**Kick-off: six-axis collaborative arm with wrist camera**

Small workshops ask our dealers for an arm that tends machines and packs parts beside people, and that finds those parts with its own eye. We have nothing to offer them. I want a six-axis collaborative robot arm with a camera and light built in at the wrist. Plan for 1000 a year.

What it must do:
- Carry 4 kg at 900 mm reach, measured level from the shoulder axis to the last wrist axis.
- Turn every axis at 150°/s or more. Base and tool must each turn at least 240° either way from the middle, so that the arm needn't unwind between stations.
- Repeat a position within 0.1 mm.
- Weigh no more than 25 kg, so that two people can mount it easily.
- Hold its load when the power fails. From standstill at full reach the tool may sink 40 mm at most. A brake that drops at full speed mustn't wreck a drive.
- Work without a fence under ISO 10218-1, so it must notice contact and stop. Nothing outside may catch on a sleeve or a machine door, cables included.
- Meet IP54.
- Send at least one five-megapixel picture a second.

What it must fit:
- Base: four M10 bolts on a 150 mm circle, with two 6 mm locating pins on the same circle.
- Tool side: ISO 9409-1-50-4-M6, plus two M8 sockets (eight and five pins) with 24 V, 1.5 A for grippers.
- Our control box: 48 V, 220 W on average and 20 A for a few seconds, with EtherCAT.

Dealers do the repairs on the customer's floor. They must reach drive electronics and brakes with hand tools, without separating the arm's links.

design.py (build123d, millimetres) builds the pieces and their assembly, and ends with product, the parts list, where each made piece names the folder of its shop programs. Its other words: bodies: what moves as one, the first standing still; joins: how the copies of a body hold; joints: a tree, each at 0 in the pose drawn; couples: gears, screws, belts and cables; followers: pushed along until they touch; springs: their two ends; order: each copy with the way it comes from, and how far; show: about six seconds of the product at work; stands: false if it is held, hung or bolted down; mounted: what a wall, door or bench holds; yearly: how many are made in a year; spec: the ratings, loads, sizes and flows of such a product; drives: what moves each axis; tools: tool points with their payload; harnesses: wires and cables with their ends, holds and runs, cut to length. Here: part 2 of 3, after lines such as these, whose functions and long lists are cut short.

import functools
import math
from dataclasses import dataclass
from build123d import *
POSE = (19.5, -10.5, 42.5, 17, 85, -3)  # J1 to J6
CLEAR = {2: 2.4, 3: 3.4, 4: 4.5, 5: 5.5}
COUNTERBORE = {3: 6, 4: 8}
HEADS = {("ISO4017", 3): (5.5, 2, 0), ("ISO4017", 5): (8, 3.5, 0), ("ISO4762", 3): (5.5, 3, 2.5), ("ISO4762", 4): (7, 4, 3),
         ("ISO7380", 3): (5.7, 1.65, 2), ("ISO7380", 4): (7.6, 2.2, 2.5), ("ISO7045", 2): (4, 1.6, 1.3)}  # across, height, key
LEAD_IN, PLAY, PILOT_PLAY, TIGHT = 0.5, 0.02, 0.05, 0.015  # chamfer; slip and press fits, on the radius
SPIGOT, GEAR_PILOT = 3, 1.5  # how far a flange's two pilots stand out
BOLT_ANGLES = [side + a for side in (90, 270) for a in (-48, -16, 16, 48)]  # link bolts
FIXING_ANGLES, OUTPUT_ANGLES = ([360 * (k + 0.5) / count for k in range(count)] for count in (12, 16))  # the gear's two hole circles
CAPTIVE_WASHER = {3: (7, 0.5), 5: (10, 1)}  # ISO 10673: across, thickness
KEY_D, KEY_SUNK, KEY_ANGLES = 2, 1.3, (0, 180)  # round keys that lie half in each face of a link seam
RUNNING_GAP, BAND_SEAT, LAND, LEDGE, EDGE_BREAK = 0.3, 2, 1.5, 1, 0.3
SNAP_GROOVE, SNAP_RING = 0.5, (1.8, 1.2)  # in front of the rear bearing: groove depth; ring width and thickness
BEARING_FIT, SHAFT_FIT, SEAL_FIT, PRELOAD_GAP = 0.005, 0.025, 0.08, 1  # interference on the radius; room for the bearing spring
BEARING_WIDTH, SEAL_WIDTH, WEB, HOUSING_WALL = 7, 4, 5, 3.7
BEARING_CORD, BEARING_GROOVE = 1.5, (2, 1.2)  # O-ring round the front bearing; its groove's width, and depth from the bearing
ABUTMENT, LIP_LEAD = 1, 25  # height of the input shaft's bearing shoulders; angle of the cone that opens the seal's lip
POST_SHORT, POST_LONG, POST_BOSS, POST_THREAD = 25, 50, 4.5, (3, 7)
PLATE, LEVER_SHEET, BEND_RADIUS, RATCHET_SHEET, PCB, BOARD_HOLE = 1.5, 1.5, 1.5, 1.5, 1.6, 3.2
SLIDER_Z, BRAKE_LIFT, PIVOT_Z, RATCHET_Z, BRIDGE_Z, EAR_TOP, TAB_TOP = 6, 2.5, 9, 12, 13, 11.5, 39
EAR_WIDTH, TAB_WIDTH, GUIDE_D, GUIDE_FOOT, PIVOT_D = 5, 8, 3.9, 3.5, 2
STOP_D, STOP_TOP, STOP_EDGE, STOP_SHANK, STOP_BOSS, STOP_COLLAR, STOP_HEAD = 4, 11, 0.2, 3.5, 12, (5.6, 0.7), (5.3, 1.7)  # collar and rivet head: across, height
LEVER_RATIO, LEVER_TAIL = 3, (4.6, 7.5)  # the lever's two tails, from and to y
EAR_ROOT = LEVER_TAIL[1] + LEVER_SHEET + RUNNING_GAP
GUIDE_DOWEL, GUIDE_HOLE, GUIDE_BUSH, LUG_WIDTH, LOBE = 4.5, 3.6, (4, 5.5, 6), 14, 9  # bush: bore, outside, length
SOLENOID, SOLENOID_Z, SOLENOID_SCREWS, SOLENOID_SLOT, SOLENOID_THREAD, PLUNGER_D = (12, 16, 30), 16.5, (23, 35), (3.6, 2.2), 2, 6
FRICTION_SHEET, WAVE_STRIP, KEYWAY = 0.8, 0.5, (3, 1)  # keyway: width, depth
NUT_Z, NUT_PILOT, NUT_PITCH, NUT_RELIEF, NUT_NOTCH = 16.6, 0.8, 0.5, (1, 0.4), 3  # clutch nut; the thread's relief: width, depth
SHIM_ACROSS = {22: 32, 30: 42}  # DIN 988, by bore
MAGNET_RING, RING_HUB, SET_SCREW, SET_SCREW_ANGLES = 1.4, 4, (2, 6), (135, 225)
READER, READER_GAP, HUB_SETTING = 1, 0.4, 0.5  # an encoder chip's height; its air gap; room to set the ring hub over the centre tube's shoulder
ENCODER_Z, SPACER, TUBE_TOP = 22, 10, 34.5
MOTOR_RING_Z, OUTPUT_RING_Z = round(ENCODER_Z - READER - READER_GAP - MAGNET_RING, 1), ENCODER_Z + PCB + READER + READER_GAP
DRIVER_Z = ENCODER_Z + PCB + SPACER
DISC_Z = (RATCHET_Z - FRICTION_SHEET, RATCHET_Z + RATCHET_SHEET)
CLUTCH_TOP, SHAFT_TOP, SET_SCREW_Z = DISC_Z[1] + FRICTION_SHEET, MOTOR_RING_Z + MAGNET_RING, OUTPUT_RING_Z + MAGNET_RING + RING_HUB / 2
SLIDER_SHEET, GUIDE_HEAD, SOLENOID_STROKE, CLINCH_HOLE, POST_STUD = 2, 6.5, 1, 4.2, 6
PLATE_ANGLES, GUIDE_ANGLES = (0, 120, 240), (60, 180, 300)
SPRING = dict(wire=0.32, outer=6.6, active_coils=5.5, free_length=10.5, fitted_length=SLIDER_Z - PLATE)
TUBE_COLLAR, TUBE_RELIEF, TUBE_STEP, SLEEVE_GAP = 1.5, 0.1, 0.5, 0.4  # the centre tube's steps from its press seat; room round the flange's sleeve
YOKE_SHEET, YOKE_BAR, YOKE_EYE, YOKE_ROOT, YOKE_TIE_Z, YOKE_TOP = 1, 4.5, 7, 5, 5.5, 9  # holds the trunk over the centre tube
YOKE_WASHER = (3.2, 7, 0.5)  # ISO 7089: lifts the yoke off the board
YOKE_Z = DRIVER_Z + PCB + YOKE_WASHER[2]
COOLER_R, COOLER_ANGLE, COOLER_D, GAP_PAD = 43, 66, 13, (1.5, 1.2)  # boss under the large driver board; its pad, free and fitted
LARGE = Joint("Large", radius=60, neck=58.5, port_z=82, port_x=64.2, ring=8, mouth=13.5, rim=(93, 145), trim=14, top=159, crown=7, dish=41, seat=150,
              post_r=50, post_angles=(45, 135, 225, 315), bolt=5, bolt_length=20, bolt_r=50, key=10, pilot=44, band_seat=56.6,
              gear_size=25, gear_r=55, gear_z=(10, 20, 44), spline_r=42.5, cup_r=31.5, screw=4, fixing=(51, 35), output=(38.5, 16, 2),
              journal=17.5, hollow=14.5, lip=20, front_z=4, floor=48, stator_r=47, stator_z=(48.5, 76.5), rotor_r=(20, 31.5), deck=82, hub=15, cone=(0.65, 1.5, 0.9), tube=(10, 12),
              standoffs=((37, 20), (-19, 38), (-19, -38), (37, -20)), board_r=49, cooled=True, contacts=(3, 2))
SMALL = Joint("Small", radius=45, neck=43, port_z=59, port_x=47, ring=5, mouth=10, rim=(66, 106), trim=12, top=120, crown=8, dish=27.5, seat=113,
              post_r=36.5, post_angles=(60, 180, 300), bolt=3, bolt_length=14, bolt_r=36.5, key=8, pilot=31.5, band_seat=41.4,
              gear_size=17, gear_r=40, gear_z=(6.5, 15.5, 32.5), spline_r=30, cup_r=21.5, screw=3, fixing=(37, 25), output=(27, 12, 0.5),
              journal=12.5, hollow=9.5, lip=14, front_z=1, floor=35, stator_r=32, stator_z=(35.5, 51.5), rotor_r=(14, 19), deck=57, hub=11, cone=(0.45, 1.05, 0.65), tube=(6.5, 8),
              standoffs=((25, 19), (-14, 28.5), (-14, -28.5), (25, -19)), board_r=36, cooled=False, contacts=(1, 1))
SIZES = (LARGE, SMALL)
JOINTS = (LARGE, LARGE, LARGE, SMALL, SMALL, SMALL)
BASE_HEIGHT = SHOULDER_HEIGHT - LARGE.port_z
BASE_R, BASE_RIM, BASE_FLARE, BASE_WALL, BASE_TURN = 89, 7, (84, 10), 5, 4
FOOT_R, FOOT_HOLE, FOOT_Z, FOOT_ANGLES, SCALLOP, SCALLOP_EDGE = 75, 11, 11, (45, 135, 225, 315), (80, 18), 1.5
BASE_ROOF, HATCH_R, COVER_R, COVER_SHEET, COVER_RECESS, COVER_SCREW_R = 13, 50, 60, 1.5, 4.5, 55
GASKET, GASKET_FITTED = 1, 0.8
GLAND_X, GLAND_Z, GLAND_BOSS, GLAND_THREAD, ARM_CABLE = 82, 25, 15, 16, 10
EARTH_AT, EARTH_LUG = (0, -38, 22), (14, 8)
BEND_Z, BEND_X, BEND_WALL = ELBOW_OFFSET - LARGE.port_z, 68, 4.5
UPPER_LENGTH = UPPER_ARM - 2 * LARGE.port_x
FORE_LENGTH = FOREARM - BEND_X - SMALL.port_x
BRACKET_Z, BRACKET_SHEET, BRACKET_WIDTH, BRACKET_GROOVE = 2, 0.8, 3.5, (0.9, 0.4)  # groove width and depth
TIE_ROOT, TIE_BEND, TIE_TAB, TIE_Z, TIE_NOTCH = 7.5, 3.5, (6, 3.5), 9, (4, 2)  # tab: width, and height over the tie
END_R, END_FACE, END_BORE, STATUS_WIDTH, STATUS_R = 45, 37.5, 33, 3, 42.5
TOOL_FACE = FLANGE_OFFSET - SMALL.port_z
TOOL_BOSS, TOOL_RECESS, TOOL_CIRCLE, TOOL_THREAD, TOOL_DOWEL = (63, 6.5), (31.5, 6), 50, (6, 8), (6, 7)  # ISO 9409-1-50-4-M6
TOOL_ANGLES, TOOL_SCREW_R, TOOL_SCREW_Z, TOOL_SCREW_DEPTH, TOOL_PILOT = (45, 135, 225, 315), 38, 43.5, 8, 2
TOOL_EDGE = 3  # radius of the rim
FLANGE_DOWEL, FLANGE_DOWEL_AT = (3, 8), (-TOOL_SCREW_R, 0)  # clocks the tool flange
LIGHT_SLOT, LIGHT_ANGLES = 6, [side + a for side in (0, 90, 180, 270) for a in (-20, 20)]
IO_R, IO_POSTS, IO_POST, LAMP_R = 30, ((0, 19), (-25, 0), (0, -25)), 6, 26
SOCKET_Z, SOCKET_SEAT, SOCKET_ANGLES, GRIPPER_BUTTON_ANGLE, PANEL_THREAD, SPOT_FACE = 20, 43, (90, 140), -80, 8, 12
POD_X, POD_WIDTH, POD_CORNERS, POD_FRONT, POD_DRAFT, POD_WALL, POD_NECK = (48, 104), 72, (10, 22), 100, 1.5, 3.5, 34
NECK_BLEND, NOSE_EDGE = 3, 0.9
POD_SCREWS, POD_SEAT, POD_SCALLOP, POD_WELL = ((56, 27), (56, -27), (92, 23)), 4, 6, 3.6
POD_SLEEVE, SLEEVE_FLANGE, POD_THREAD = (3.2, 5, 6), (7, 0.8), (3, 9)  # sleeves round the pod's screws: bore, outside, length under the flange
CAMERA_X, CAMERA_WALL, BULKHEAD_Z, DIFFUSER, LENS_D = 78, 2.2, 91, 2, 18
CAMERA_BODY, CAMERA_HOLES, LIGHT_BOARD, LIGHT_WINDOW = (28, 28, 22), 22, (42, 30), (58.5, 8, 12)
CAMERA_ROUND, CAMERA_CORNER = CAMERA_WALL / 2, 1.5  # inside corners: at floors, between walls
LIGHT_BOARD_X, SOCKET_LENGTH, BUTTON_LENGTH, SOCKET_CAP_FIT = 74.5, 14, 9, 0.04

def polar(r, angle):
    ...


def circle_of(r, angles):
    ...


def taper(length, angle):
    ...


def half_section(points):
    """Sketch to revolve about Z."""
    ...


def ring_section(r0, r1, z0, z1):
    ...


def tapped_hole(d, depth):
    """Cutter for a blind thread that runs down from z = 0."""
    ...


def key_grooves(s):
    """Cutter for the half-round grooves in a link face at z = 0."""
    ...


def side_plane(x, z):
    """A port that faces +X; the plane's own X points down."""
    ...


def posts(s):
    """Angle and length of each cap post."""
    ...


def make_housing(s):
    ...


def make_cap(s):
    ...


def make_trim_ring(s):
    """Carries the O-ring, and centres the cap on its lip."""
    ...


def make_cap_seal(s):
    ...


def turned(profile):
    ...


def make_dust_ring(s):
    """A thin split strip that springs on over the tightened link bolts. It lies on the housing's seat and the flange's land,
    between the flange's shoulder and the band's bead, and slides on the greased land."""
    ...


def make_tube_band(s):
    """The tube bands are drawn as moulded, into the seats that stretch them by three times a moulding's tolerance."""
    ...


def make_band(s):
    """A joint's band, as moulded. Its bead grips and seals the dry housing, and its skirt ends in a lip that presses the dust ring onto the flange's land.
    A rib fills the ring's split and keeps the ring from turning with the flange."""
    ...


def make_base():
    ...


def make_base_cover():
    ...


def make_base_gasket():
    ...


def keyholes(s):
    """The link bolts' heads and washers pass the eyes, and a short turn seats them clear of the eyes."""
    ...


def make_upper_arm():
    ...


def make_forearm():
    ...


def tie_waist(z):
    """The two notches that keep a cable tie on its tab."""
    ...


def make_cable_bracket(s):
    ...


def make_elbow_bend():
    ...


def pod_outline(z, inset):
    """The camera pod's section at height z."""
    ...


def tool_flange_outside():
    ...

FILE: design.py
def make_tool_flange():
    back, recess = END_FACE + STATUS_WIDTH, TOOL_FACE - TOOL_RECESS[1]
    with BuildPart() as flange:
        revolve(half_section([(0, back), (END_BORE - 2, back), (END_BORE - 2, END_FACE - TOOL_PILOT), *tool_flange_outside(),
                              (TOOL_RECESS[0] / 2, TOOL_FACE, LEAD_IN), (TOOL_RECESS[0] / 2, recess), (0, recess)]), Axis.Z)
        fillet(flange.edges().filter_by(GeomType.CIRCLE).group_by(SortBy.RADIUS)[-1].sort_by(Axis.Z)[-1], TOOL_EDGE)
        with Locations(Plane.XY.offset(TOOL_FACE)):
            with Locations(*circle_of(TOOL_CIRCLE / 2, TOOL_ANGLES)):
                add(tapped_hole(*TOOL_THREAD), mode=Mode.SUBTRACT)
                CounterSinkHole(TOOL_THREAD[0] / 2, TOOL_THREAD[0] / 2 + LEAD_IN, 1, 90)
            with Locations((TOOL_CIRCLE / 2, 0)):
                Hole(TOOL_DOWEL[0] / 2, TOOL_DOWEL[1])
            with Locations(*circle_of(TOOL_SCREW_R, TOOL_ANGLES)):
                CounterBoreHole(CLEAR[4] / 2, COUNTERBORE[4] / 2, TOOL_FACE - TOOL_SCREW_Z)
        with BuildSketch(Plane.XY.offset(back)):  # light ways to the status ring
            with Locations(*[Rot(0, 0, a) * Pos(TOOL_SCREW_R, 0) for a in LIGHT_ANGLES]):
                Rectangle(20, LIGHT_SLOT)
        extrude(amount=-STATUS_WIDTH - TOOL_PILOT, mode=Mode.SUBTRACT)
        with Locations(*[Pos(x, y, back) * Rot(180, 0, 0) for x, y in IO_POSTS]):
            add(tapped_hole(*POST_THREAD), mode=Mode.SUBTRACT)
        with Locations(Pos(*FLANGE_DOWEL_AT, END_FACE) * Rot(180, 0, 0)):
            Hole(FLANGE_DOWEL[0] / 2 + 0.01, FLANGE_DOWEL[1] / 2 + 0.5)
    return flange.part


def make_status_ring():
    with BuildPart() as ring:
        revolve(ring_section(STATUS_R, END_R, 0, STATUS_WIDTH), Axis.Z)
    return ring.part


def camera_body(wall, z0, z1, draft=POD_DRAFT):
    """The camera housing's outside between two heights, or with a wall its inside."""
    start = wall + taper(z0 - END_FACE, POD_DRAFT)
    floor = END_FACE + POD_SEAT if not wall else z0
    grow = wall + taper(floor - END_FACE - POD_SEAT, 1)
    with BuildPart() as body:
        loft([pod_outline(z0, start), pod_outline(z1, start + taper(z1 - z0, draft))], ruled=True)
        with BuildSketch(Plane.XY.offset(floor)):  # two scallops and a well lead to the screws
            for x, y in POD_SCREWS[:2]:
                with Locations((x + POD_SCALLOP - 15, y + math.copysign(15 - POD_SCALLOP, y))):
                    RectangleRounded(30 + 2 * grow, 30 + 2 * grow, POD_SCALLOP + grow)
            x, y = POD_SCREWS[2]
            if not wall:
                with Locations((x, y)):
                    Circle(POD_WELL)
            elif draft:  # the well's wall ends under the diffuser
                SlotCenterPoint((x + 5, y + 5), (x, y), 2 * (POD_WELL + grow))
        extrude(amount=z1 - floor, taper=-math.copysign(1, draft) if draft else 0, mode=Mode.SUBTRACT)
        if not wall:
            fillet([body.edges().sort_by_distance((x, y - math.copysign(POD_SCALLOP, y), floor))[0] for x, y in POD_SCREWS[:2]], CAMERA_ROUND)
            fillet([body.edges().sort_by_distance((x, y, (z0 + z1) / 2))[0] for x, y in scallop_corners()], SCALLOP_EDGE)
            fillet(body.faces().sort_by(Axis.Z)[-1].outer_wire().edges(), NOSE_EDGE)
    return body.part


def scallop_corners():
    x, y = POD_SCREWS[0]
    return [corner for side in (1, -1) for corner in ((POD_X[0], side * (y - POD_SCALLOP)), (x + POD_SCALLOP, side * POD_WIDTH / 2))]


def camera_room(z0, z1, draft):
    """The hollow behind or before the bulkhead, with all its corners rounded."""
    x, y = POD_SCREWS[2]
    with BuildPart() as room:
        add(camera_body(CAMERA_WALL, z0, z1, draft))
        corners = (*scallop_corners(), (x, POD_WIDTH / 2), (POD_X[1], y))
        fillet([room.edges().filter_by_position(Axis.Z, z0 + 1, z1 - 1).sort_by_distance((*corner, (z0 + z1) / 2))[0] for corner in corners], CAMERA_CORNER)
        fillet(room.faces().filter_by(Plane.XY).sort_by_distance((CAMERA_X, 0, BULKHEAD_Z))[0].edges(), CAMERA_ROUND)
    return room.part


def camera_rear():
    return camera_room(END_FACE, BULKHEAD_Z, POD_DRAFT)


def camera_screws():
    return [(CAMERA_X + i * CAMERA_HOLES / 2, j * CAMERA_HOLES / 2) for i in (-1, 1) for j in (-1, 1)]


def camera_front():
    """The light's recess and the diffuser's rebate."""
    return [camera_room(BULKHEAD_Z + CAMERA_WALL, POD_FRONT, -1), camera_body(CAMERA_WALL / 2, POD_FRONT - DIFFUSER, POD_FRONT, 0)]


def camera_holes():
    """The seat that centres the lens, and holes for the light's plug and the screws."""
    with BuildPart() as holes:
        with BuildSketch(Plane.XY.offset(BULKHEAD_Z)):
            with Locations((CAMERA_X, 0)):
                Circle(LENS_D / 2 + PILOT_PLAY)
            with Locations(*camera_screws()):
                Circle(CLEAR[2] / 2)
            with Locations((LIGHT_WINDOW[0], 0)):
                RectangleRounded(*LIGHT_WINDOW[1:], 1.5)
        extrude(amount=CAMERA_WALL)
        with BuildSketch(Plane.XY.offset(END_FACE)):
            with Locations(*POD_SCREWS):
                Circle(POD_SLEEVE[1] / 2 + PILOT_PLAY)
        extrude(amount=POD_SEAT)
    return holes.solids()


def make_camera_housing():
    with BuildPart() as housing:
        add(camera_body(0, END_FACE, POD_FRONT))
        for room in (camera_rear(), *camera_front(), *camera_holes()):
            add(room, mode=Mode.SUBTRACT)
    return housing.part


def make_diffuser():
    with BuildPart() as diffuser:
        add(camera_body(CAMERA_WALL / 2 + 0.15, POD_FRONT - DIFFUSER, POD_FRONT, 0))
        with Locations((CAMERA_X, 0, POD_FRONT)):
            Hole(LENS_D / 2 + 0.2)
        with Locations((*POD_SCREWS[2], POD_FRONT)):
            Hole(POD_WELL)
    return diffuser.part


def make_light_board():
    with BuildPart() as board:
        with BuildSketch():
            with Locations((LIGHT_BOARD_X, 0)):
                RectangleRounded(*LIGHT_BOARD, 2)
            with Locations((CAMERA_X, 0)):
                Circle(LENS_D / 2 + 0.5, mode=Mode.SUBTRACT)
            with Locations(*camera_screws()):
                Circle(CLEAR[2] / 2, mode=Mode.SUBTRACT)
        extrude(amount=PCB)
    return board.part


def io_holes():
    """The board lies face down."""
    return [(x, -y) for x, y in IO_POSTS]


def make_io_board():
    with BuildPart() as board:
        with BuildSketch():
            Circle(IO_R)
            with Locations(*io_holes()):
                Circle(BOARD_HOLE / 2, mode=Mode.SUBTRACT)
        extrude(amount=PCB)
    return board.part


# ================================================================ inside a joint: made pieces
def flange_outside(s):
    """From the link's side: spigot, ring, the land that the dust ring runs on, and the gear's pilot."""
    face, boss, step = s.gear_z[0], s.cup_r + 0.2 - PLAY, s.land_top - LAND
    return [(s.pilot - PILOT_PLAY, -SPIGOT, LEAD_IN), (s.pilot - PILOT_PLAY, 0), (s.neck, 0, EDGE_BREAK), (s.neck, step, EDGE_BREAK), (s.band_seat, step), (s.band_seat, s.land_top, 0.2),
            (s.spline_r, s.land_top), (s.spline_r, face), (boss, face), (boss, s.flange_top, 0.3)]


def flange_inside(s):
    """From the gear's side: sliding seat of the front bearing and its spring, and the sleeve that carries the centre tube inside the input shaft."""
    floor, sleeve = s.front_z - PRELOAD_GAP, s.hollow - SLEEVE_GAP
    return [(s.race + PLAY, s.flange_top, LEAD_IN), (s.race + PLAY, floor), (sleeve, floor), (sleeve, s.flange_top), (s.tube[1], s.flange_top), (s.tube[1], -SPIGOT, 0.3)]


def washer_track(s):
    """Radii of the track in which the link bolts' washers lie, level with the land's top."""
    outer = s.bolt_r + s.eye / 2 + 0.15
    return outer - 2 * (s.bolt + 1), outer


def bearing_groove(s):
    """From and to z, round the middle of the front bearing."""
    low = s.front_z + (BEARING_WIDTH - BEARING_GROOVE[0]) / 2
    return low, low + BEARING_GROOVE[0]


def make_output_flange(s):
    with BuildPart() as flange:
        revolve(half_section(flange_outside(s) + flange_inside(s)), Axis.Z)
        revolve(ring_section(s.race, s.race + BEARING_GROOVE[1], *bearing_groove(s)), Axis.Z, mode=Mode.SUBTRACT)
        revolve(ring_section(*washer_track(s), s.ring, s.land_top), Axis.Z, mode=Mode.SUBTRACT)
        extrude(keyholes(s), s.ring, mode=Mode.SUBTRACT)
        add(key_grooves(s), mode=Mode.SUBTRACT)
        with Locations(*[Pos(x, y, -SPIGOT) * Rot(180, 0, 0) for x, y in circle_of(s.output[0], OUTPUT_ANGLES)]):
            CounterBoreHole(CLEAR[s.screw] / 2, COUNTERBORE[s.screw] / 2, SPIGOT + s.output[2])
    return flange.part


def centre_tube_profile(s):
    """Collar, press seat, body and the ring hub's seat. Pressed home in the flange's sleeve, the tube runs true and touches nothing else."""
    (bore, r), low, top, step = s.tube, -SPIGOT - 2, s.deck + TUBE_TOP, s.deck + OUTPUT_RING_Z - HUB_SETTING
    return [(bore, low, 1), (r + TUBE_COLLAR, low), (r + TUBE_COLLAR, -SPIGOT), (r + SHAFT_FIT, -SPIGOT), (r + SHAFT_FIT, s.flange_top), (r - TUBE_RELIEF, s.flange_top + LEAD_IN),
            (r - TUBE_RELIEF, step), (s.hub_seat, step), (s.hub_seat, top, 0.2), (bore, top, 0.4)]


def make_centre_tube(s):
    return turned(centre_tube_profile(s))


def bearing_plate_profile(s):
    low, seat = s.seal_z - 0.5, s.rear_z + BEARING_WIDTH
    return [(s.race_seat, low, LEAD_IN), (s.race + 2, low, 0.3), (s.race + 2, s.gear_z[2]), (s.gear_r - PILOT_PLAY, s.gear_z[2]), (s.gear_r - PILOT_PLAY, s.floor, LEAD_IN),
            (s.race - 2, s.floor), (s.race - 2, seat), (s.race_seat, seat)]


def snap_groove(s):
    return s.rear_z - SNAP_RING[1] - 0.05, s.rear_z


def make_bearing_plate(s):
    with BuildPart() as plate:
        revolve(half_section(bearing_plate_profile(s)), Axis.Z)
        revolve(ring_section(0, s.race + SNAP_GROOVE, *snap_groove(s)), Axis.Z, mode=Mode.SUBTRACT)
        with Locations(*[(x, y, s.floor) for x, y in circle_of(s.fixing[0], FIXING_ANGLES)]):
            Hole(CLEAR[s.screw] / 2)
    return plate.part


def rotor_span(s):
    return s.stator_z[0] + 2.5, s.stator_z[1] - 2.5


def tail_top(s):
    return s.stator_z[1] - 4


def shaft_foot(s):
    """The shaft is pressed home on the rear bearing's inner ring."""
    return s.rear_z + BEARING_WIDTH


def thread_relief(s):
    stop = s.deck + NUT_Z + NUT_PILOT
    return stop, stop + NUT_RELIEF[0]


def shaft_outside(s):
    """From the gear's end: nose, collar, rotor seat, clutch seat, and the clutch nut's shoulder and thread."""
    low, seat, clutch, stop = rotor_span(s)[0], s.rotor_r[0] - PLAY, s.deck + DISC_Z[0], thread_relief(s)[0]
    return [(s.journal + 1.5, shaft_foot(s), 0.3), (s.journal + 1.5, low - 2), (s.rotor_r[0] + 1.5, low - 2, 0.3), (s.rotor_r[0] + 1.5, low), (seat, low), (seat, s.stator_z[1] - 1, 1),
            (s.hub + 1.5, s.stator_z[1] - 1), (s.hub + 1.5, clutch), (s.hub, clutch), (s.hub, stop), (s.nut_r, stop), (s.nut_r, s.deck + SHAFT_TOP, 0.3)]


def shaft_inside(s):
    end = tail_top(s) + 0.5
    return [(s.tail - SHAFT_FIT, shaft_foot(s), LEAD_IN), (s.tail - SHAFT_FIT, end), (s.tube[1] + 1, end), (s.tube[1] + 1, s.deck + SHAFT_TOP)]


def make_rotor_shaft(s):
    with BuildPart() as shaft:
        revolve(half_section(shaft_outside(s) + shaft_inside(s)[::-1]), Axis.Z)
        revolve(ring_section(s.nut_r - NUT_RELIEF[1], s.hub, *thread_relief(s)), Axis.Z, mode=Mode.SUBTRACT)
        with BuildSketch(Plane.YZ.offset(KEYWAY[1] - s.hub)):  # keyway for the friction discs
            SlotCenterPoint((0, s.deck + MOTOR_RING_Z), (0, s.deck + DISC_Z[0]), KEYWAY[0])
        extrude(amount=-s.hub, mode=Mode.SUBTRACT)
    return shaft.part


def clutch_nut_profile(s):
    spigot, stop = s.magnet_r[0] - PLAY, NUT_Z + NUT_PILOT
    return [(s.hub + PLAY, NUT_Z, 0.2), (s.nut_rim, NUT_Z, 0.2), (s.nut_rim, MOTOR_RING_Z), (spigot, MOTOR_RING_Z), (spigot, SHAFT_TOP), (s.nut_r, SHAFT_TOP), (s.nut_r, stop), (s.hub + PLAY, stop)]


def make_clutch_nut(s):
    """Carries the motor's magnet ring and shuts the clutch. The shaft centres it, and a pin spanner screws it home on the shaft's shoulder."""
    with BuildPart() as nut:
        revolve(half_section(clutch_nut_profile(s)), Axis.Z)
        with BuildSketch(Plane.XY.offset(NUT_Z)):
            with PolarLocations(s.nut_rim, 2):
                Circle(NUT_NOTCH / 2)
        extrude(amount=MOTOR_RING_Z - NUT_Z, mode=Mode.SUBTRACT)
    return nut.part


def ring_hub_profile(s):
    bore, spigot, back = s.hub_seat + PLAY, s.magnet_r[0] - PLAY, OUTPUT_RING_Z + MAGNET_RING
    return [(bore, OUTPUT_RING_Z, 0.2), (spigot, OUTPUT_RING_Z, 0.2), (spigot, back), (s.hub + 3, back), (s.hub + 3, back + RING_HUB), (bore, back + RING_HUB)]


def make_ring_hub(s):
    """Carries the output's magnet ring; it is set on a feeler over the encoder chip, and two set screws hold it on the centre tube."""
    with BuildPart() as hub:
        revolve(half_section(ring_hub_profile(s)), Axis.Z)
        with Locations(*around(s.hub, SET_SCREW_ANGLES, SET_SCREW_Z, Rot(0, 90, 0))):
            Cylinder(SET_SCREW[0] / 2, s.hub, mode=Mode.SUBTRACT)
    return hub.part


def bent_section(plane, start, z, sheet, height, radius=BEND_RADIUS):
    """Section of a flange that leaves a sheet at start and is bent up, or down if its height is below z."""
    way, up = math.copysign(1, start), math.copysign(1, height - z)
    outer = radius + sheet
    with BuildSketch(plane) as sketch:
        with BuildLine():
            RadiusArc((start, z), (start + way * outer, z + up * outer), -way * up * outer)
            Polyline((start + way * outer, z + up * outer), (start + way * outer, height), (start + way * radius, height), (start + way * radius, z + up * outer))
            RadiusArc((start, z + up * sheet), (start + way * radius, z + up * outer), -way * up * radius)
            Line((start, z + up * sheet), (start, z))
        make_face()
    return sketch.sketch


def ring_plate_floor(s):
    """The flat of the brake's ring plate: ring, two prongs for the lever, and lugs for the boards."""
    with BuildSketch() as sketch:
        Circle(s.plate_r)
        Rectangle(EAR_WIDTH / 2 - s.pivot_x, 2 * (EAR_ROOT - 0.5), align=(Align.MAX, Align.CENTER))
        with Locations((s.pivot_x, 0)):
            Rectangle(EAR_WIDTH, 2 * EAR_ROOT)
        for x, y in s.standoffs:
            SlotCenterPoint((0.75 * x, 0.75 * y), (x, y), LUG_WIDTH)
        with Locations((s.tab_x + BEND_RADIUS + 1.5, 0)):
            Rectangle(20, TAB_WIDTH + 2 * PLATE, align=(Align.MAX, Align.CENTER), mode=Mode.SUBTRACT)
            Rectangle(1.5, TAB_WIDTH, align=(Align.MAX, Align.CENTER))
        Circle(s.hub + 2.5, mode=Mode.SUBTRACT)
        with Locations(*circle_of(s.plate_screw_r, PLATE_ANGLES)):
            Circle(CLEAR[3] / 2, mode=Mode.SUBTRACT)
    return sketch.sketch


def make_ring_plate(s):
    with BuildPart() as plate:
        extrude(ring_plate_floor(s), PLATE)
        for side in (1, -1):
            extrude(bent_section(Plane.YZ.offset(s.pivot_x), side * EAR_ROOT, 0, PLATE, EAR_TOP), EAR_WIDTH / 2, both=True)
        extrude(bent_section(Plane.XZ, s.tab_x + BEND_RADIUS, 0, PLATE, TAB_TOP), TAB_WIDTH / 2, both=True)
        with Locations(*s.standoffs):
            Hole(CLINCH_HOLE / 2)
        with Locations(*circle_of(s.guide_r, GUIDE_ANGLES)):
            Hole(GUIDE_FOOT / 2)
        with Locations(Pos(s.pivot_x, 0, PIVOT_Z) * Rot(90, 0, 0)):
            Cylinder(PIVOT_D / 2 - TIGHT, 3 * EAR_ROOT, mode=Mode.SUBTRACT)
        with BuildSketch(*[side_plane(s.tab_x, z) for z in SOLENOID_SCREWS]):  # slots: the solenoid is set by 0.8 either way
            SlotOverall(*SOLENOID_SLOT)
        extrude(amount=-PLATE, mode=Mode.SUBTRACT)
    return plate.part


def sliding_plate_outline(s):
    """A light ring inside the ring plate's screws, with a lobe at each guide and a boss round the stop pin; two lobes run on under the lever's feet."""
    with BuildSketch() as sketch:
        Circle(s.hub + 7)
        with Locations((-s.guide_r, 0)):
            Circle(LOBE / 2)
        with Locations((0, s.stop_r)):
            Circle(STOP_BOSS / 2)
        for side in (1, -1):
            guide, foot = Vector(polar(s.guide_r, side * GUIDE_ANGLES[0])), Vector(0, side * s.guide_r)
            SlotCenterPoint((guide + foot) / 2, guide, LOBE)
        Circle(s.hub + 3, mode=Mode.SUBTRACT)
    return sketch.sketch


def make_sliding_plate(s):
    with BuildPart() as plate:
        extrude(sliding_plate_outline(s), SLIDER_SHEET)
        with Locations((0, s.stop_r)):
            Hole(STOP_SHANK / 2)
        with Locations(*circle_of(s.guide_r, GUIDE_ANGLES)):
            Hole(GUIDE_BUSH[1] / 2)
    return plate.part


def stop_pin_profile(tail_r, tail_length):
    """Tail, shank, collar and the hard nose that the ratchet strikes; z = 0 is under the sliding plate."""
    shank, collar, back, top = STOP_SHANK / 2, STOP_COLLAR[0] / 2, SLIDER_SHEET + STOP_COLLAR[1], STOP_TOP - SLIDER_Z
    return [(0, -tail_length), (tail_r, -tail_length, STOP_EDGE), *[(tail_r, 0), (shank, 0)] * (tail_r > shank), (shank, SLIDER_SHEET), (collar, SLIDER_SHEET), (collar, back),
            (STOP_D / 2, back, STOP_EDGE), (STOP_D / 2, top, STOP_EDGE), (0, top)]


def make_stop_pin():
    """Riveted in: collar and head grip the plate between them, set the nose's height and take the blow's moment."""
    return turned(stop_pin_profile(STOP_HEAD[0] / 2, STOP_HEAD[1]))


def bridge_span(s):
    return s.solenoid_x - 2.2, s.solenoid_x + 3.8


def lever_top(s):
    """The bridge under the plunger, and the tails that pass the solenoid's tab."""
    x0, x1 = bridge_span(s)
    with BuildSketch(Plane.XY.offset(BRIDGE_Z)) as sketch:
        with Locations((x0, 0)):
            Rectangle(x1 - x0, 2 * (s.arm_y - BEND_RADIUS), align=(Align.MIN, Align.CENTER))
            with GridLocations(1, sum(LEVER_TAIL), 1, 2):
                Rectangle(x0 - s.pivot_x + EAR_WIDTH / 2, LEVER_TAIL[1] - LEVER_TAIL[0], align=(Align.MAX, Align.CENTER))
    return sketch.sketch


def lever_arm(s):
    """Side view of a lever arm below its bend, as (x, z): shank and foot."""
    (x0, x1), top, foot = bridge_span(s), BRIDGE_Z - BEND_RADIUS, SLIDER_Z + SLIDER_SHEET
    return [(x0, top - 0.2), (x0, foot + 0.8), (-2, foot + 0.8), (-0.6, foot), (0.6, foot), (2, foot + 0.8), (2, top - 0.6), (x1, top - 0.2)]


def make_brake_lever(s):
    (x0, x1), root, top = bridge_span(s), s.arm_y - BEND_RADIUS, BRIDGE_Z + LEVER_SHEET
    with BuildPart() as lever:
        extrude(lever_top(s), LEVER_SHEET)
        for side in (1, -1):
            extrude(bent_section(Plane.YZ.offset(s.pivot_x), side * LEVER_TAIL[1], top, LEVER_SHEET, PIVOT_Z - EAR_WIDTH / 2), EAR_WIDTH / 2, both=True)
            extrude(bent_section(Plane.YZ.offset((x0 + x1) / 2), side * root, top, LEVER_SHEET, BRIDGE_Z - BEND_RADIUS - 1), (x1 - x0) / 2, both=True)
            with BuildSketch(Plane.XZ.offset(side * (s.arm_y + LEVER_SHEET / 2))):
                Polygon(*lever_arm(s), align=None)
            extrude(amount=LEVER_SHEET / 2, both=True)
        with Locations(Pos(s.pivot_x, 0, PIVOT_Z) * Rot(90, 0, 0)):  # reamed in line
            Cylinder(PIVOT_D / 2 + PLAY, 3 * EAR_ROOT, mode=Mode.SUBTRACT)
    return lever.part


def ratchet_outline(s):
    with BuildSketch() as sketch:
        Circle(s.clutch_r)
        with PolarLocations(s.hub + 6, 4, start_angle=45):
            Trapezoid(7, 5, 70, rotation=-90)
        fillet([v for v in sketch.vertices() if abs(v.Y) > 1], 0.8)
        Circle(s.hub + 0.1, mode=Mode.SUBTRACT)
    return sketch.sketch


def make_ratchet(s):
    with BuildPart() as ratchet:
        extrude(ratchet_outline(s), RATCHET_SHEET)
    return ratchet.part


def make_friction_disc(s):
    """Its tab turns it with the shaft, so that only bronze rubs on the hardened ratchet."""
    with BuildPart() as disc:
        with BuildSketch():
            Circle(s.clutch_r)
            Circle(s.hub + 0.1, mode=Mode.SUBTRACT)
            with Locations((-s.hub, 0)):
                Rectangle(2 * (KEYWAY[1] - 0.15), KEYWAY[0] - 0.2)
        extrude(amount=FRICTION_SHEET)
    return disc.part


def guide_pin_profile():
    """The foot runs on through the ring plate into the housing, where it centres the brake and takes its torque."""
    head = SLIDER_Z + SLIDER_SHEET + BRAKE_LIFT
    return [(0, -GUIDE_DOWEL), (GUIDE_FOOT / 2 + TIGHT, -GUIDE_DOWEL, 0.3), (GUIDE_FOOT / 2 + TIGHT, PLATE), (GUIDE_D / 2, PLATE), (GUIDE_D / 2, head), (GUIDE_HEAD / 2, head), (GUIDE_HEAD / 2, head + 0.8), (0, head + 0.8)]


def make_guide_pin():
    return turned(guide_pin_profile())


def make_brake_spring():
    with BuildPart() as spring:
        revolve(ring_section(SPRING["outer"] / 2 - SPRING["wire"], SPRING["outer"] / 2, 0, SPRING["fitted_length"]), Axis.Z)
    return spring.part


def make_joint_board(s):
    """Outline of the encoder board and the driver board: notched for cables, solenoid and cap posts."""
    with BuildPart() as board:
        with BuildSketch():
            Circle(s.board_r)
            Circle(s.tube[1] + 1, mode=Mode.SUBTRACT)
            with Locations((s.board_edge + 15, 0)):
                RectangleRounded(30, 27, 3, mode=Mode.SUBTRACT)
            with Locations((s.solenoid_x + SOLENOID[0] / 2 + 1 - 20, 0)):
                RectangleRounded(40, SOLENOID[1] + 4, 2, mode=Mode.SUBTRACT)
            with Locations(*circle_of(s.post_r, s.post_angles)):
                Circle(POST_BOSS + 1.5, mode=Mode.SUBTRACT)
            with Locations(*s.standoffs):
                Circle(BOARD_HOLE / 2, mode=Mode.SUBTRACT)
            with Locations((s.board_edge - 3, 3.5), (s.board_edge - 3, -3.5)):  # eyes for the cable tie
                Circle(1.4, mode=Mode.SUBTRACT)
        extrude(amount=PCB)
    return board.part


def make_driver_board(s):
    return make_joint_board(s)


def make_encoder_board(s):
    with BuildPart() as board:
        add(make_joint_board(s))
        if s.cooled:
            with BuildSketch():
                SlotCenterPoint(polar(s.bore, COOLER_ANGLE), polar(COOLER_R, COOLER_ANGLE), COOLER_D + 4)
            extrude(amount=PCB, mode=Mode.SUBTRACT)
    return board.part


def yoke_floor(s):
    """A bar between the two board screws beside the solenoid, and its tongue."""
    x, y = s.standoffs[1]
    with BuildSketch() as sketch:
        with Locations((x - YOKE_BAR / 3, 0)):
            Rectangle(YOKE_BAR, 2 * y, align=(Align.MIN, Align.CENTER))
        with Locations((x, 0)):
            Rectangle(-x - YOKE_ROOT, TIE_TAB[0], align=(Align.MIN, Align.CENTER))
        with Locations((x, y), (x, -y)):
            Circle(YOKE_EYE / 2)
            Circle(CLEAR[3] / 2, mode=Mode.SUBTRACT)
    return sketch.sketch

def make_cable_yoke(s):
    """The trunk is tied to its tab, on the joint's axis and clear of the centre tube's rim."""
    with BuildPart() as yoke:
        extrude(yoke_floor(s), YOKE_SHEET)
        extrude(bent_section(Plane.XZ.shift_origin((-2 * YOKE_ROOT, 0, 0)), YOKE_ROOT, 0, YOKE_SHEET, YOKE_TOP, YOKE_SHEET), TIE_TAB[0] / 2, both=True)
        extrude(tie_waist(YOKE_TIE_Z), -YOKE_ROOT, mode=Mode.SUBTRACT)
    return yoke.part


# ================================================================ bought units
def raceway(s, gap):
    """The crossed rollers' vee between the gear's two races, from the output side inward."""
    middle, r = (s.gear_z[1] + s.gear_z[2] - 2) / 2, s.spline_r + gap
    return [(r, middle - 4), (r + 4, middle), (r, middle + 4)]


def make_flexspline(s):
    """Hat-shaped flexspline with the bearing's outer race."""
    face, race, back = s.gear_z
    with BuildPart() as hat:
        revolve(half_section([(s.spline_r + 0.05, race), (s.gear_r - PLAY, race, 0.3), (s.gear_r - PLAY, back, 0.3), (s.cup_r - 0.6, back, LEAD_IN), (s.cup_r - 0.6, face + 2), (s.cup_r, face + 2),
                              (s.cup_r, back - 1), (s.spline_r + 0.05, back - 1), *raceway(s, 0.05)[::-1]]), Axis.Z)
        with Locations(*[(x, y, back) for x, y in circle_of(s.fixing[0], FIXING_ANGLES)]):
            Hole(CLEAR[s.screw] / 2)
    return hat.part


def spline_thread_end(s):
    return s.output[2] + s.output[1] + 1.5


def make_circular_spline(s):
    """Circular spline with the bearing's inner race."""
    face, _, back = s.gear_z
    teeth = face + s.gear_size / 2
    with BuildPart() as spline:
        revolve(half_section([(s.cup_r + 0.2, face, LEAD_IN), (s.spline_r, face, 0.3), *raceway(s, 0), (s.spline_r, back - 2), (s.cup_r + 1.5, back - 2), (s.cup_r + 1.5, teeth), (s.cup_r + 0.2, teeth)]), Axis.Z)
        with BuildSketch(Plane.XY.offset(face)):
            with Locations(*circle_of(s.output[0], OUTPUT_ANGLES)):
                Circle(s.screw / 2)
        extrude(amount=spline_thread_end(s) - face, mode=Mode.SUBTRACT)
    return spline.part


def make_wave_generator(s):
    """Hollow input shaft with the cam and its thin bearing. A cone leads the seal's lip onto its track."""
    bore, shoulder, cam = s.hollow, s.journal + ABUTMENT, (s.gear_z[0] + 2.5, s.gear_z[0] + s.gear_size / 2)
    front, rear, seat = s.front_z + BEARING_WIDTH, shaft_foot(s) - 0.3, s.journal + BEARING_FIT
    return turned([(bore, s.front_z), (seat, s.front_z, 0.3), (seat, front), (shoulder, front), (shoulder, cam[0]), (s.cup_r - 0.65, cam[0]), (s.cup_r - 0.65, cam[1]),
                   (s.lip, cam[1]), (s.lip, s.rear_z - taper(s.lip - shoulder, 90 - LIP_LEAD)), (shoulder, s.rear_z),
                   (seat, s.rear_z), (seat, rear, 0.3), (s.tail, rear), (s.tail, tail_top(s), LEAD_IN), (bore, tail_top(s))])


def ball_track(s, gap):
    r, middle = s.journal + 1.9 + gap, BEARING_WIDTH / 2
    return [(r, 0), (r, middle - 1.7), (r + 2.5, middle), (r, middle + 1.7), (r, BEARING_WIDTH)]


def make_inner_ring(s):
    return turned([(s.journal, 0), *ball_track(s, 0), (s.journal, BEARING_WIDTH)])


def make_outer_ring(s):
    return turned([(s.race, 0, 0.3), (s.race, BEARING_WIDTH, 0.3), *ball_track(s, 0.05)[::-1]])


def waved_ring(inner, outer, strip, gap):
    """Four waves, drawn a tenth into what they press on either side of the gap."""
    count, rise = 48, gap + 0.2 - strip
    rims = [Wire([Edge.make_spline([(*polar(r, 360 * k / count), z - 0.1 + rise * polar(1, 720 * k / count)[1] ** 2) for k in range(count)], periodic=True, parameters=list(range(count + 1)))])
            for r, z in ((inner, 0), (outer, 0), (outer, strip), (inner, strip))]
    with BuildPart() as washer:
        add(Solid(Shell([Face.make_surface_from_curves(rims[k - 1].edge(), rims[k].edge()) for k in range(4)])).fix())
    return washer.part


def make_bearing_spring(s):
    return waved_ring(s.race - 3, s.race - 0.3, WAVE_STRIP, PRELOAD_GAP)


def make_bearing_seal(s):
    """Keeps the gear's oil out of the front bearing's sliding seat, which leads through the input shaft to the encoders."""
    with BuildPart() as seal:
        Torus(s.race + BEARING_GROOVE[1] / 2, BEARING_CORD / 2)
    return seal.part


def make_shaft_seal(s):
    lip, case = s.lip, s.race + SEAL_FIT
    return turned([(lip, 0), (lip + 1, 0), (lip + 1.5, SEAL_WIDTH - 1), (s.race - 1.2, SEAL_WIDTH - 1), (s.race - 1.2, 0), (case, 0), (case, SEAL_WIDTH, 0.3), (lip + 0.6, SEAL_WIDTH), (lip, 1)])


def make_stator(s):
    (low, high), bore, r = s.stator_z, s.rotor_r[1] + 0.5, s.stator_r - PLAY
    return turned([(bore, low, 2), (r, low, 2), (r, high, 0.3), (bore, high, 2)])


def make_rotor(s):
    (low, high), (bore, r) = rotor_span(s), s.rotor_r
    return turned([(bore, low, LEAD_IN), (r, low), (r, high), (bore, high)])


def make_magnet_ring(s):
    bore, r = s.magnet_r
    return turned([(bore, 0, 0.2), (r, 0), (r, MAGNET_RING), (bore, MAGNET_RING, 0.2)])


def make_guide_bush():
    """Keeps the sliding plate square within a degree; its lower end stops it on the ring plate, 0.5 past release."""
    bore, outside, length = GUIDE_BUSH
    return turned([(bore / 2, 0), (outside / 2 + TIGHT, 0, 0.2), (outside / 2 + TIGHT, length), (bore / 2, length)])


def make_yoke_washer():
    bore, across, thick = YOKE_WASHER
    return turned([(bore / 2, 0), (across / 2, 0), (across / 2, thick), (bore / 2, thick)])


def make_snap_ring(s):
    with BuildPart() as ring:
        with BuildSketch():
            Circle(s.race + SNAP_GROOVE)
            Circle(s.race + SNAP_GROOVE - SNAP_RING[0], mode=Mode.SUBTRACT)
            with Locations((s.race, 0)):
                Rectangle(6, 6, mode=Mode.SUBTRACT)
        extrude(amount=SNAP_RING[1])
    return ring.part


def make_gap_pad():
    with BuildPart() as pad:
        Cylinder(COOLER_D / 2, GAP_PAD[0])
    return pad.part


def make_disc_spring(s):
    """As fitted: z = 0 is where it meets its twin, and its rim is drawn a tenth into what it presses."""
    (sheet, _, fitted), bore = s.cone, s.hub + 0.2
    return turned([(bore, 0), (s.clutch_r, fitted + 0.1 - sheet), (s.clutch_r, fitted + 0.1), (bore, sheet)])


def make_clutch_shim(s):
    bore, r = s.hub + PILOT_PLAY, SHIM_ACROSS[2 * s.hub] / 2
    return turned([(bore, 0), (r, 0), (r, s.shim), (bore, s.shim)])


def make_solenoid():
    with BuildPart() as frame:
        Box(*SOLENOID, align=(Align.CENTER, Align.CENTER, Align.MIN))
        revolve(half_section([(0, 0), (1.05, 0), (1.05, 5), (PLUNGER_D / 2 + 0.05, 5), (PLUNGER_D / 2 + 0.05, SOLENOID[2]), (0, SOLENOID[2])]), Axis.Z, mode=Mode.SUBTRACT)
        with Locations(*[side_plane(-SOLENOID[0] / 2, z - SOLENOID_Z) for z in SOLENOID_SCREWS]):
            Cylinder(1, 2 * SOLENOID_THREAD, mode=Mode.SUBTRACT)
    return frame.part


def make_plunger():
    tip = BRIDGE_Z + LEVER_SHEET - SOLENOID_Z
    return turned([(0, tip), (0.3, tip), (1.7, tip + 0.7), (1.7, -SOLENOID_STROKE), (1, -SOLENOID_STROKE), (1, 5), (PLUNGER_D / 2, 5), (PLUNGER_D / 2, SOLENOID[2] + 2, LEAD_IN), (0, SOLENOID[2] + 2)])


def make_camera():
    with BuildPart() as camera:
        with BuildSketch():
            RectangleRounded(*CAMERA_BODY[:2], 2)
        extrude(amount=-CAMERA_BODY[2])
        lens = POD_FRONT - BULKHEAD_Z
        revolve(half_section([(0, 0), (LENS_D / 2, 0), (LENS_D / 2, lens, 0.3), (LENS_D / 2 - 1.5, lens), (4, lens - 1.5), (0, lens - 1)]), Axis.Z)
        with GridLocations(CAMERA_HOLES, CAMERA_HOLES, 2, 2):
            Hole(1, 6)
    return camera.part


def make_tool_socket():
    return turned([(0, -SOCKET_LENGTH), (PANEL_THREAD / 2, -SOCKET_LENGTH, LEAD_IN), (PANEL_THREAD / 2, 0), (5.5, 0), (5.5, 2.5, LEAD_IN), (3.6, 2.5), (3.6, -3), (2.7, -3), (2.7, 1.5), (0, 1.5)])


def make_socket_cap():
    with BuildPart() as cap:
        with BuildSketch(Plane.XY.offset(2.5)):
            RegularPolygon(5.5, 6, major_radius=False)
        extrude(amount=3)
        revolve(ring_section(2.8, 3.6 + SOCKET_CAP_FIT, -2, 2.5), Axis.Z)
        with Locations((0, 0, 5.5)):
            Box(9, 1.2, 2, mode=Mode.SUBTRACT)
    return cap.part


def make_pod_sleeve():
    """Locates the camera housing and bottoms in the body, so that it bears the screw. Its flange holds the plastic down against the O-ring, at 6 MPa."""
    (bore, outside, length), (across, thick) = POD_SLEEVE, SLEEVE_FLANGE
    return turned([(bore / 2, 0), (outside / 2 - 0.01, 0, 0.15), (outside / 2 - 0.01, length), (across / 2, length), (across / 2, length + thick), (bore / 2, length + thick)])


def make_button():
    return turned([(0, -BUTTON_LENGTH), (PANEL_THREAD / 2, -BUTTON_LENGTH, LEAD_IN), (PANEL_THREAD / 2, 0), (5.5, 0), (5.5, 2.5, 1), (3.3, 2.5), (3.3, 2), (3, 2), (3, 3.2, 0.4), (0, 3.2)])


def make_gland():
    with BuildPart() as gland:
        revolve(half_section([(0, -8), (GLAND_THREAD / 2, -8), (GLAND_THREAD / 2, 0), (7.6, 0), (7.6, 5.5), (9.4, 5.5), (9.4, 20), (7.6, 25), (0, 25)]), Axis.Z)
        for z, height in ((0, 3.5), (5.5, 11)):
            with BuildSketch(Plane.XY.offset(z)):
                RegularPolygon(9.5, 6, major_radius=False)
            extrude(amount=height)
        Hole(ARM_CABLE / 2)
    return gland.part


@functools.cache
def make_screw(kind, d, length):
    """ISO 4762 socket, ISO 7380 button, ISO 7045 pan or ISO 4017 hexagon head."""
    across, height, key = HEADS[kind, d]
    with BuildPart() as screw:
        revolve(half_section([(0, -length), (d / 2, -length, 0.12 * d), (d / 2, 0), (0, 0)]), Axis.Z)
        if kind == "ISO4017":
            with BuildSketch():
                RegularPolygon(across / 2, 6, major_radius=False)
            extrude(amount=height)
        else:
            revolve(half_section([(0, 0), (across / 2, 0), (across / 2, height, height * (0.1 if kind == "ISO4762" else 0.65)), (0, height)]), Axis.Z)
            with BuildSketch(Plane.XY.offset(height)):
                RegularPolygon(key / 2, 6, major_radius=False)
            extrude(amount=-0.55 * height, mode=Mode.SUBTRACT)
    return screw.part


def make_set_screw():
    """ISO 4026, with a flat point."""
    d, length = SET_SCREW
    with BuildPart() as screw:
        revolve(half_section([(0, -length), (d / 2, -length, 0.12 * d), (d / 2, 0), (0, 0)]), Axis.Z)
        with BuildSketch():
            RegularPolygon(0.45, 6, major_radius=False)
        extrude(amount=-1.5, mode=Mode.SUBTRACT)
    return screw.part


@functools.cache
def make_link_bolt(s):
    """Hexagon screw with its captive washer; z = 0 is under the washer."""
    across, thick = CAPTIVE_WASHER[s.bolt]
    with BuildPart() as bolt:
        revolve(ring_section(0, across / 2, 0, thick), Axis.Z)
        with Locations((0, 0, thick)):
            add(make_screw("ISO4017", s.bolt, s.bolt_length))
    return bolt.part


def make_post(length):
    """Hexagon standoff M3, male below and female above."""
    with BuildPart() as post:
        with BuildSketch():
            RegularPolygon(2.5, 6, major_radius=False, rotation=30)
        extrude(amount=length)
        revolve(ring_section(0, 1.5, -POST_STUD, 0), Axis.Z)
        revolve(ring_section(0, 1.5, length - post_socket(length), length), Axis.Z, mode=Mode.SUBTRACT)
    return post.part


def post_socket(length):
    return min(POST_STUD, length - 1)


def make_clinch_standoff():
    with BuildPart() as standoff:
        revolve(ring_section(1.5, CLINCH_HOLE / 2, 0, ENCODER_Z), Axis.Z)
    return standoff.part


def make_dowel(d, length):
    return turned([(0, 0), (d / 2, 0, d / 10), (d / 2, length, d / 10), (0, length)])


# ================================================================ where the links stand
FLIP = Rot(180, 0, 0)


def spin(angle):
    return Rot(0, 0, angle)


def port(s):
    return side_plane(s.port_x, s.port_z).location


BASE = spin(BASE_TURN)
BASE_PORT = BASE * Pos(0, 0, BASE_HEIGHT)
AT_J1 = Pos(0, 0, BASE_HEIGHT) * spin(POSE[0] - 90)
AT_J2 = AT_J1 * port(LARGE) * spin(180 + POSE[1])
UPPER = AT_J2 * port(LARGE)
AT_J3 = UPPER * Pos(0, 0, UPPER_LENGTH) * FLIP * port(LARGE).inverse()
BEND = AT_J3 * spin(180 + POSE[2]) * FLIP
FORE = BEND * side_plane(BEND_X, BEND_Z).location
AT_J4 = FORE * Pos(0, 0, FORE_LENGTH) * FLIP * port(SMALL).inverse()
AT_J5 = AT_J4 * spin(180 + POSE[3]) * port(SMALL).inverse()
AT_J6 = AT_J5 * spin(180 + POSE[4]) * port(SMALL).inverse()
END = AT_J6 * spin(180 + POSE[5]) * FLIP
HOUSINGS = (AT_J1, AT_J2, AT_J3, AT_J4, AT_J5, AT_J6)
OUTPUTS = (BASE_PORT, AT_J1 * port(LARGE), BEND * FLIP, AT_J5 * port(SMALL), AT_J6 * port(SMALL), END * FLIP)
TUBE_ENDS = ((LARGE, UPPER), (LARGE, AT_J3 * port(LARGE)), (SMALL, FORE), (SMALL, AT_J4 * port(SMALL)))
LINKS = ("base", "shoulder", "upper arm", "forearm", "wrist 1", "wrist 2", "end module")
FACES = [(s, f) for s, f in zip(JOINTS, OUTPUTS)] + list(TUBE_ENDS)  # every flange that link bolts hold
COVER_Z, LIGHT_Z = COVER_RECESS - GASKET_FITTED - COVER_SHEET, BULKHEAD_Z + CAMERA_WALL
PIVOT_LENGTH, TERMINAL = 4, 0.8


def in_joints(s, piece, *places):
    return [f * p * piece for f, size in zip(HOUSINGS, JOINTS) if size is s for p in places or [Location()]]


def on_decks(s, piece, *places):
    return in_joints(s, piece, *[Pos(0, 0, s.deck) * p for p in places or [Location()]])


def on_all_decks(piece, places):
    return [copy for s in SIZES for copy in on_decks(s, piece, *places(s))]


def on_faces(s, faces, piece, *places):
    return [f * p * piece for size, f in faces if size is s for p in places or [Location()]]


def up(z):
    return Pos(0, 0, z)


def around(r, angles, z, turn=Location()):
    return [spin(a) * Pos(r, 0, z) * turn for a in angles]


def back_to_back(z):
    return [up(z) * FLIP, up(z)]


def post_places(s, length):
    return around(s.post_r, [a for a, size in posts(s) if size == length], s.post_top - length - s.deck)


if __name__ == "__main__":
    assembly = Compound(children=[
        BASE * make_base(),  # Base-1
        BASE * up(COVER_Z) * make_base_cover(),  # Base cover-1
        BASE * up(COVER_RECESS - (GASKET + GASKET_FITTED) / 2) * make_base_gasket(),  # Base gasket-1
        *[BASE * p * make_screw("ISO7380", 3, 8) for p in around(COVER_SCREW_R, range(0, 360, 90), COVER_Z, FLIP)],  # Cover screw
        BASE * side_plane(GLAND_X, GLAND_Z).location * make_gland(),  # Cable gland-1
        BASE * Pos(*EARTH_AT) * up(-TERMINAL) * FLIP * make_screw("ISO7380", 4, 8),  # Earth screw-1
        UPPER * make_upper_arm(),  # Upper arm-1
        BEND * make_elbow_bend(),  # Elbow bend-1
        FORE * make_forearm(),  # Forearm-1
        *in_joints(LARGE, make_housing(LARGE)),  # Large housing
        *in_joints(LARGE, make_cap(LARGE)),  # Large cap
        *in_joints(LARGE, make_trim_ring(LARGE)),  # Large trim ring
        *in_joints(LARGE, make_cap_seal(LARGE)),  # Large cap seal
        *in_joints(LARGE, make_dust_ring(LARGE), up(LARGE.dust_z[0])),  # Large dust ring
        *in_joints(LARGE, make_band(LARGE)),  # Large band
        *on_faces(LARGE, TUBE_ENDS, make_tube_band(LARGE), up(LARGE.ring - LEDGE)),  # Large tube band
        *on_faces(LARGE, TUBE_ENDS, make_cable_bracket(LARGE), up(BRACKET_Z)),  # Large cable bracket
        *on_faces(LARGE, FACES, make_link_bolt(LARGE), *around(LARGE.bolt_r, BOLT_ANGLES, LARGE.ring, spin(30))),  # Large link bolt
        *on_faces(LARGE, FACES, make_dowel(KEY_D, LARGE.key), *around(LARGE.key_r, KEY_ANGLES, 0, Rot(0, 90, 0))),  # Large link key
        *on_faces(LARGE, FACES[:6], make_output_flange(LARGE)),  # Large output flange
        *on_faces(LARGE, FACES[:6], make_screw("ISO4762", LARGE.screw, LARGE.output[1]), *around(LARGE.output[0], OUTPUT_ANGLES, LARGE.output[2], FLIP)),  # Large flange screw
        *on_faces(LARGE, FACES[:6], make_centre_tube(LARGE)),  # Large centre tube
        *on_faces(LARGE, FACES[:6], make_circular_spline(LARGE)),  # Large circular spline
        *in_joints(LARGE, make_flexspline(LARGE)),  # Large flexspline
        *in_joints(LARGE, make_wave_generator(LARGE)),  # Large wave generator
        *in_joints(LARGE, make_screw("ISO4762", LARGE.screw, LARGE.fixing[1]), *around(LARGE.fixing[0], FIXING_ANGLES, LARGE.gear_z[1], FLIP)),  # Large gear screw
        *in_joints(LARGE, make_bearing_plate(LARGE)),  # Large bearing plate
        *in_joints(LARGE, make_inner_ring(LARGE), up(LARGE.front_z), up(LARGE.rear_z)),  # Large bearing inner ring
        *in_joints(LARGE, make_outer_ring(LARGE), up(LARGE.front_z), up(LARGE.rear_z)),  # Large bearing outer ring
        *in_joints(LARGE, make_bearing_spring(LARGE), up(LARGE.front_z - PRELOAD_GAP)),  # Large bearing spring
        *in_joints(LARGE, make_bearing_seal(LARGE), up(LARGE.front_z + BEARING_WIDTH / 2)),  # Large bearing seal
        *in_joints(LARGE, make_shaft_seal(LARGE), up(LARGE.seal_z)),  # Large shaft seal
        *in_joints(LARGE, make_snap_ring(LARGE), up(LARGE.rear_z - SNAP_RING[1])),  # Large snap ring
        *in_joints(LARGE, make_rotor_shaft(LARGE)),  # Large rotor shaft
        *in_joints(LARGE, make_stator(LARGE)),  # Large stator
        *in_joints(LARGE, make_rotor(LARGE)),  # Large rotor
        *on_decks(LARGE, make_ring_plate(LARGE)),  # Large ring plate
        *on_decks(LARGE, make_sliding_plate(LARGE), up(SLIDER_Z)),  # Large sliding plate
        *on_decks(LARGE, make_brake_lever(LARGE)),  # Large brake lever
        *on_decks(LARGE, make_ratchet(LARGE), up(RATCHET_Z)),  # Large ratchet
        *on_decks(LARGE, make_friction_disc(LARGE), *map(up, DISC_Z)),  # Large friction disc
        *on_decks(LARGE, make_disc_spring(LARGE), *back_to_back(CLUTCH_TOP + LARGE.cone[2])),  # Large disc spring
        *on_decks(LARGE, make_clutch_shim(LARGE), up(NUT_Z - LARGE.shim)),  # Large clutch shim
        *on_decks(LARGE, make_clutch_nut(LARGE)),  # Large clutch nut
        *on_decks(LARGE, make_magnet_ring(LARGE), up(MOTOR_RING_Z)),  # Large motor magnet ring
        *on_decks(LARGE, make_magnet_ring(LARGE), up(OUTPUT_RING_Z)),  # Large output magnet ring
        *on_decks(LARGE, make_ring_hub(LARGE)),  # Large ring hub
        *on_decks(LARGE, make_encoder_board(LARGE), up(ENCODER_Z)),  # Large encoder board
        *on_decks(LARGE, make_driver_board(LARGE), up(DRIVER_Z)),  # Large driver board
        *on_decks(LARGE, make_cable_yoke(LARGE), up(YOKE_Z)),  # Large cable yoke
        *in_joints(LARGE, make_gap_pad(), Pos(*polar(COOLER_R, COOLER_ANGLE), LARGE.cooler_z + GAP_PAD[1] / 2)),  # Gap pad
        *in_joints(SMALL, make_housing(SMALL)),  # Small housing
        *in_joints(SMALL, make_cap(SMALL)),  # Small cap
        *in_joints(SMALL, make_trim_ring(SMALL)),  # Small trim ring
        *in_joints(SMALL, make_cap_seal(SMALL)),  # Small cap seal
        *in_joints(SMALL, make_dust_ring(SMALL), up(SMALL.dust_z[0])),  # Small dust ring
        *in_joints(SMALL, make_band(SMALL)),  # Small band
        *on_faces(SMALL, TUBE_ENDS, make_tube_band(SMALL), up(SMALL.ring - LEDGE)),  # Small tube band
        *on_faces(SMALL, TUBE_ENDS, make_cable_bracket(SMALL), up(BRACKET_Z)),  # Small cable bracket
        *on_faces(SMALL, FACES, make_link_bolt(SMALL), *around(SMALL.bolt_r, BOLT_ANGLES, SMALL.ring, spin(30))),  # Small link bolt
        *on_faces(SMALL, FACES, make_dowel(KEY_D, SMALL.key), *around(SMALL.key_r, KEY_ANGLES, 0, Rot(0, 90, 0))),  # Small link key
        *on_faces(SMALL, FACES[:6], make_output_flange(SMALL)),  # Small output flange
        *on_faces(SMALL, FACES[:6], make_screw("ISO4762", SMALL.screw, SMALL.output[1]), *around(SMALL.output[0], OUTPUT_ANGLES, SMALL.output[2], FLIP)),  # Small flange screw
        *on_faces(SMALL, FACES[:6], make_centre_tube(SMALL)),  # Small centre tube
        *on_faces(SMALL, FACES[:6], make_circular_spline(SMALL)),  # Small circular spline
        *in_joints(SMALL, make_flexspline(SMALL)),  # Small flexspline
        *in_joints(SMALL, make_wave_generator(SMALL)),  # Small wave generator
        *in_joints(SMALL, make_screw("ISO4762", SMALL.screw, SMALL.fixing[1]), *around(SMALL.fixing[0], FIXING_ANGLES, SMALL.gear_z[1], FLIP)),  # Small gear screw
        *in_joints(SMALL, make_bearing_plate(SMALL)),  # Small bearing plate
        *in_joints(SMALL, make_inner_ring(SMALL), up(SMALL.front_z), up(SMALL.rear_z)),  # Small bearing inner ring
        *in_joints(SMALL, make_outer_ring(SMALL), up(SMALL.front_z), up(SMALL.rear_z)),  # Small bearing outer ring
        *in_joints(SMALL, make_bearing_spring(SMALL), up(SMALL.front_z - PRELOAD_GAP)),  # Small bearing spring
        *in_joints(SMALL, make_bearing_seal(SMALL), up(SMALL.front_z + BEARING_WIDTH / 2)),  # Small bearing seal
        *in_joints(SMALL, make_shaft_seal(SMALL), up(SMALL.seal_z)),  # Small shaft seal
        *in_joints(SMALL, make_snap_ring(SMALL), up(SMALL.rear_z - SNAP_RING[1])),  # Small snap ring
        *in_joints(SMALL, make_rotor_shaft(SMALL)),  # Small rotor shaft
        *in_joints(SMALL, make_stator(SMALL)),  # Small stator
        *in_joints(SMALL, make_rotor(SMALL)),  # Small rotor
        *on_decks(SMALL, make_ring_plate(SMALL)),  # Small ring plate
        *on_decks(SMALL, make_sliding_plate(SMALL), up(SLIDER_Z)),  # Small sliding plate
        *on_decks(SMALL, make_brake_lever(SMALL)),  # Small brake lever
        *on_decks(SMALL, make_ratchet(SMALL), up(RATCHET_Z)),  # Small ratchet
        *on_decks(SMALL, make_friction_disc(SMALL), *map(up, DISC_Z)),  # Small friction disc
        *on_decks(SMALL, make_disc_spring(SMALL), *back_to_back(CLUTCH_TOP + SMALL.cone[2])),  # Small disc spring
        *on_decks(SMALL, make_clutch_shim(SMALL), up(NUT_Z - SMALL.shim)),  # Small clutch shim
        *on_decks(SMALL, make_clutch_nut(SMALL)),  # Small clutch nut
        *on_decks(SMALL, make_magnet_ring(SMALL), up(MOTOR_RING_Z)),  # Small motor magnet ring
        *on_decks(SMALL, make_magnet_ring(SMALL), up(OUTPUT_RING_Z)),  # Small output magnet ring
        *on_decks(SMALL, make_ring_hub(SMALL)),  # Small ring hub
        *on_decks(SMALL, make_encoder_board(SMALL), up(ENCODER_Z)),  # Small encoder board
        *on_decks(SMALL, make_driver_board(SMALL), up(DRIVER_Z)),  # Small driver board
        *on_decks(SMALL, make_cable_yoke(SMALL), up(YOKE_Z)),  # Small cable yoke
        *on_all_decks(make_guide_pin(), lambda s: around(s.guide_r, GUIDE_ANGLES, 0)),  # Guide pin
        *on_all_decks(make_guide_bush(), lambda s: around(s.guide_r, GUIDE_ANGLES, SLIDER_Z + SLIDER_SHEET - GUIDE_BUSH[2])),  # Guide bush
        *on_all_decks(make_brake_spring(), lambda s: around(s.guide_r, GUIDE_ANGLES, PLATE)),  # Brake spring
        *on_all_decks(make_stop_pin(), lambda s: [Pos(0, s.stop_r, SLIDER_Z)]),  # Stop pin
        *on_all_decks(make_set_screw(), lambda s: around(s.hub_seat + SET_SCREW[1], SET_SCREW_ANGLES, SET_SCREW_Z, Rot(0, 90, 0))),  # Set screw
        *on_all_decks(make_dowel(PIVOT_D, PIVOT_LENGTH), lambda s: [Pos(s.pivot_x, k * (LEVER_TAIL[1] + 1), PIVOT_Z) * Rot(-90 * k, 0, 0) for k in (1, -1)]),  # Pivot pin
        *on_all_decks(make_solenoid(), lambda s: [Pos(s.solenoid_x, 0, SOLENOID_Z)]),  # Solenoid
        *on_all_decks(make_plunger(), lambda s: [Pos(s.solenoid_x, 0, SOLENOID_Z)]),  # Solenoid plunger
        *on_all_decks(make_screw("ISO7045", 2, 3), lambda s: [Pos(s.tab_x - PLATE, 0, z) * Rot(0, -90, 0) for z in SOLENOID_SCREWS]),  # Solenoid screw
        *on_all_decks(make_screw("ISO7380", 3, 6), lambda s: around(s.plate_screw_r, PLATE_ANGLES, PLATE)),  # Brake screw
        *on_all_decks(make_clinch_standoff(), lambda s: [Pos(x, y, 0) for x, y in s.standoffs]),  # Clinch standoff
        *on_all_decks(make_post(SPACER), lambda s: [Pos(x, y, ENCODER_Z + PCB) for x, y in s.standoffs]),  # Board spacer
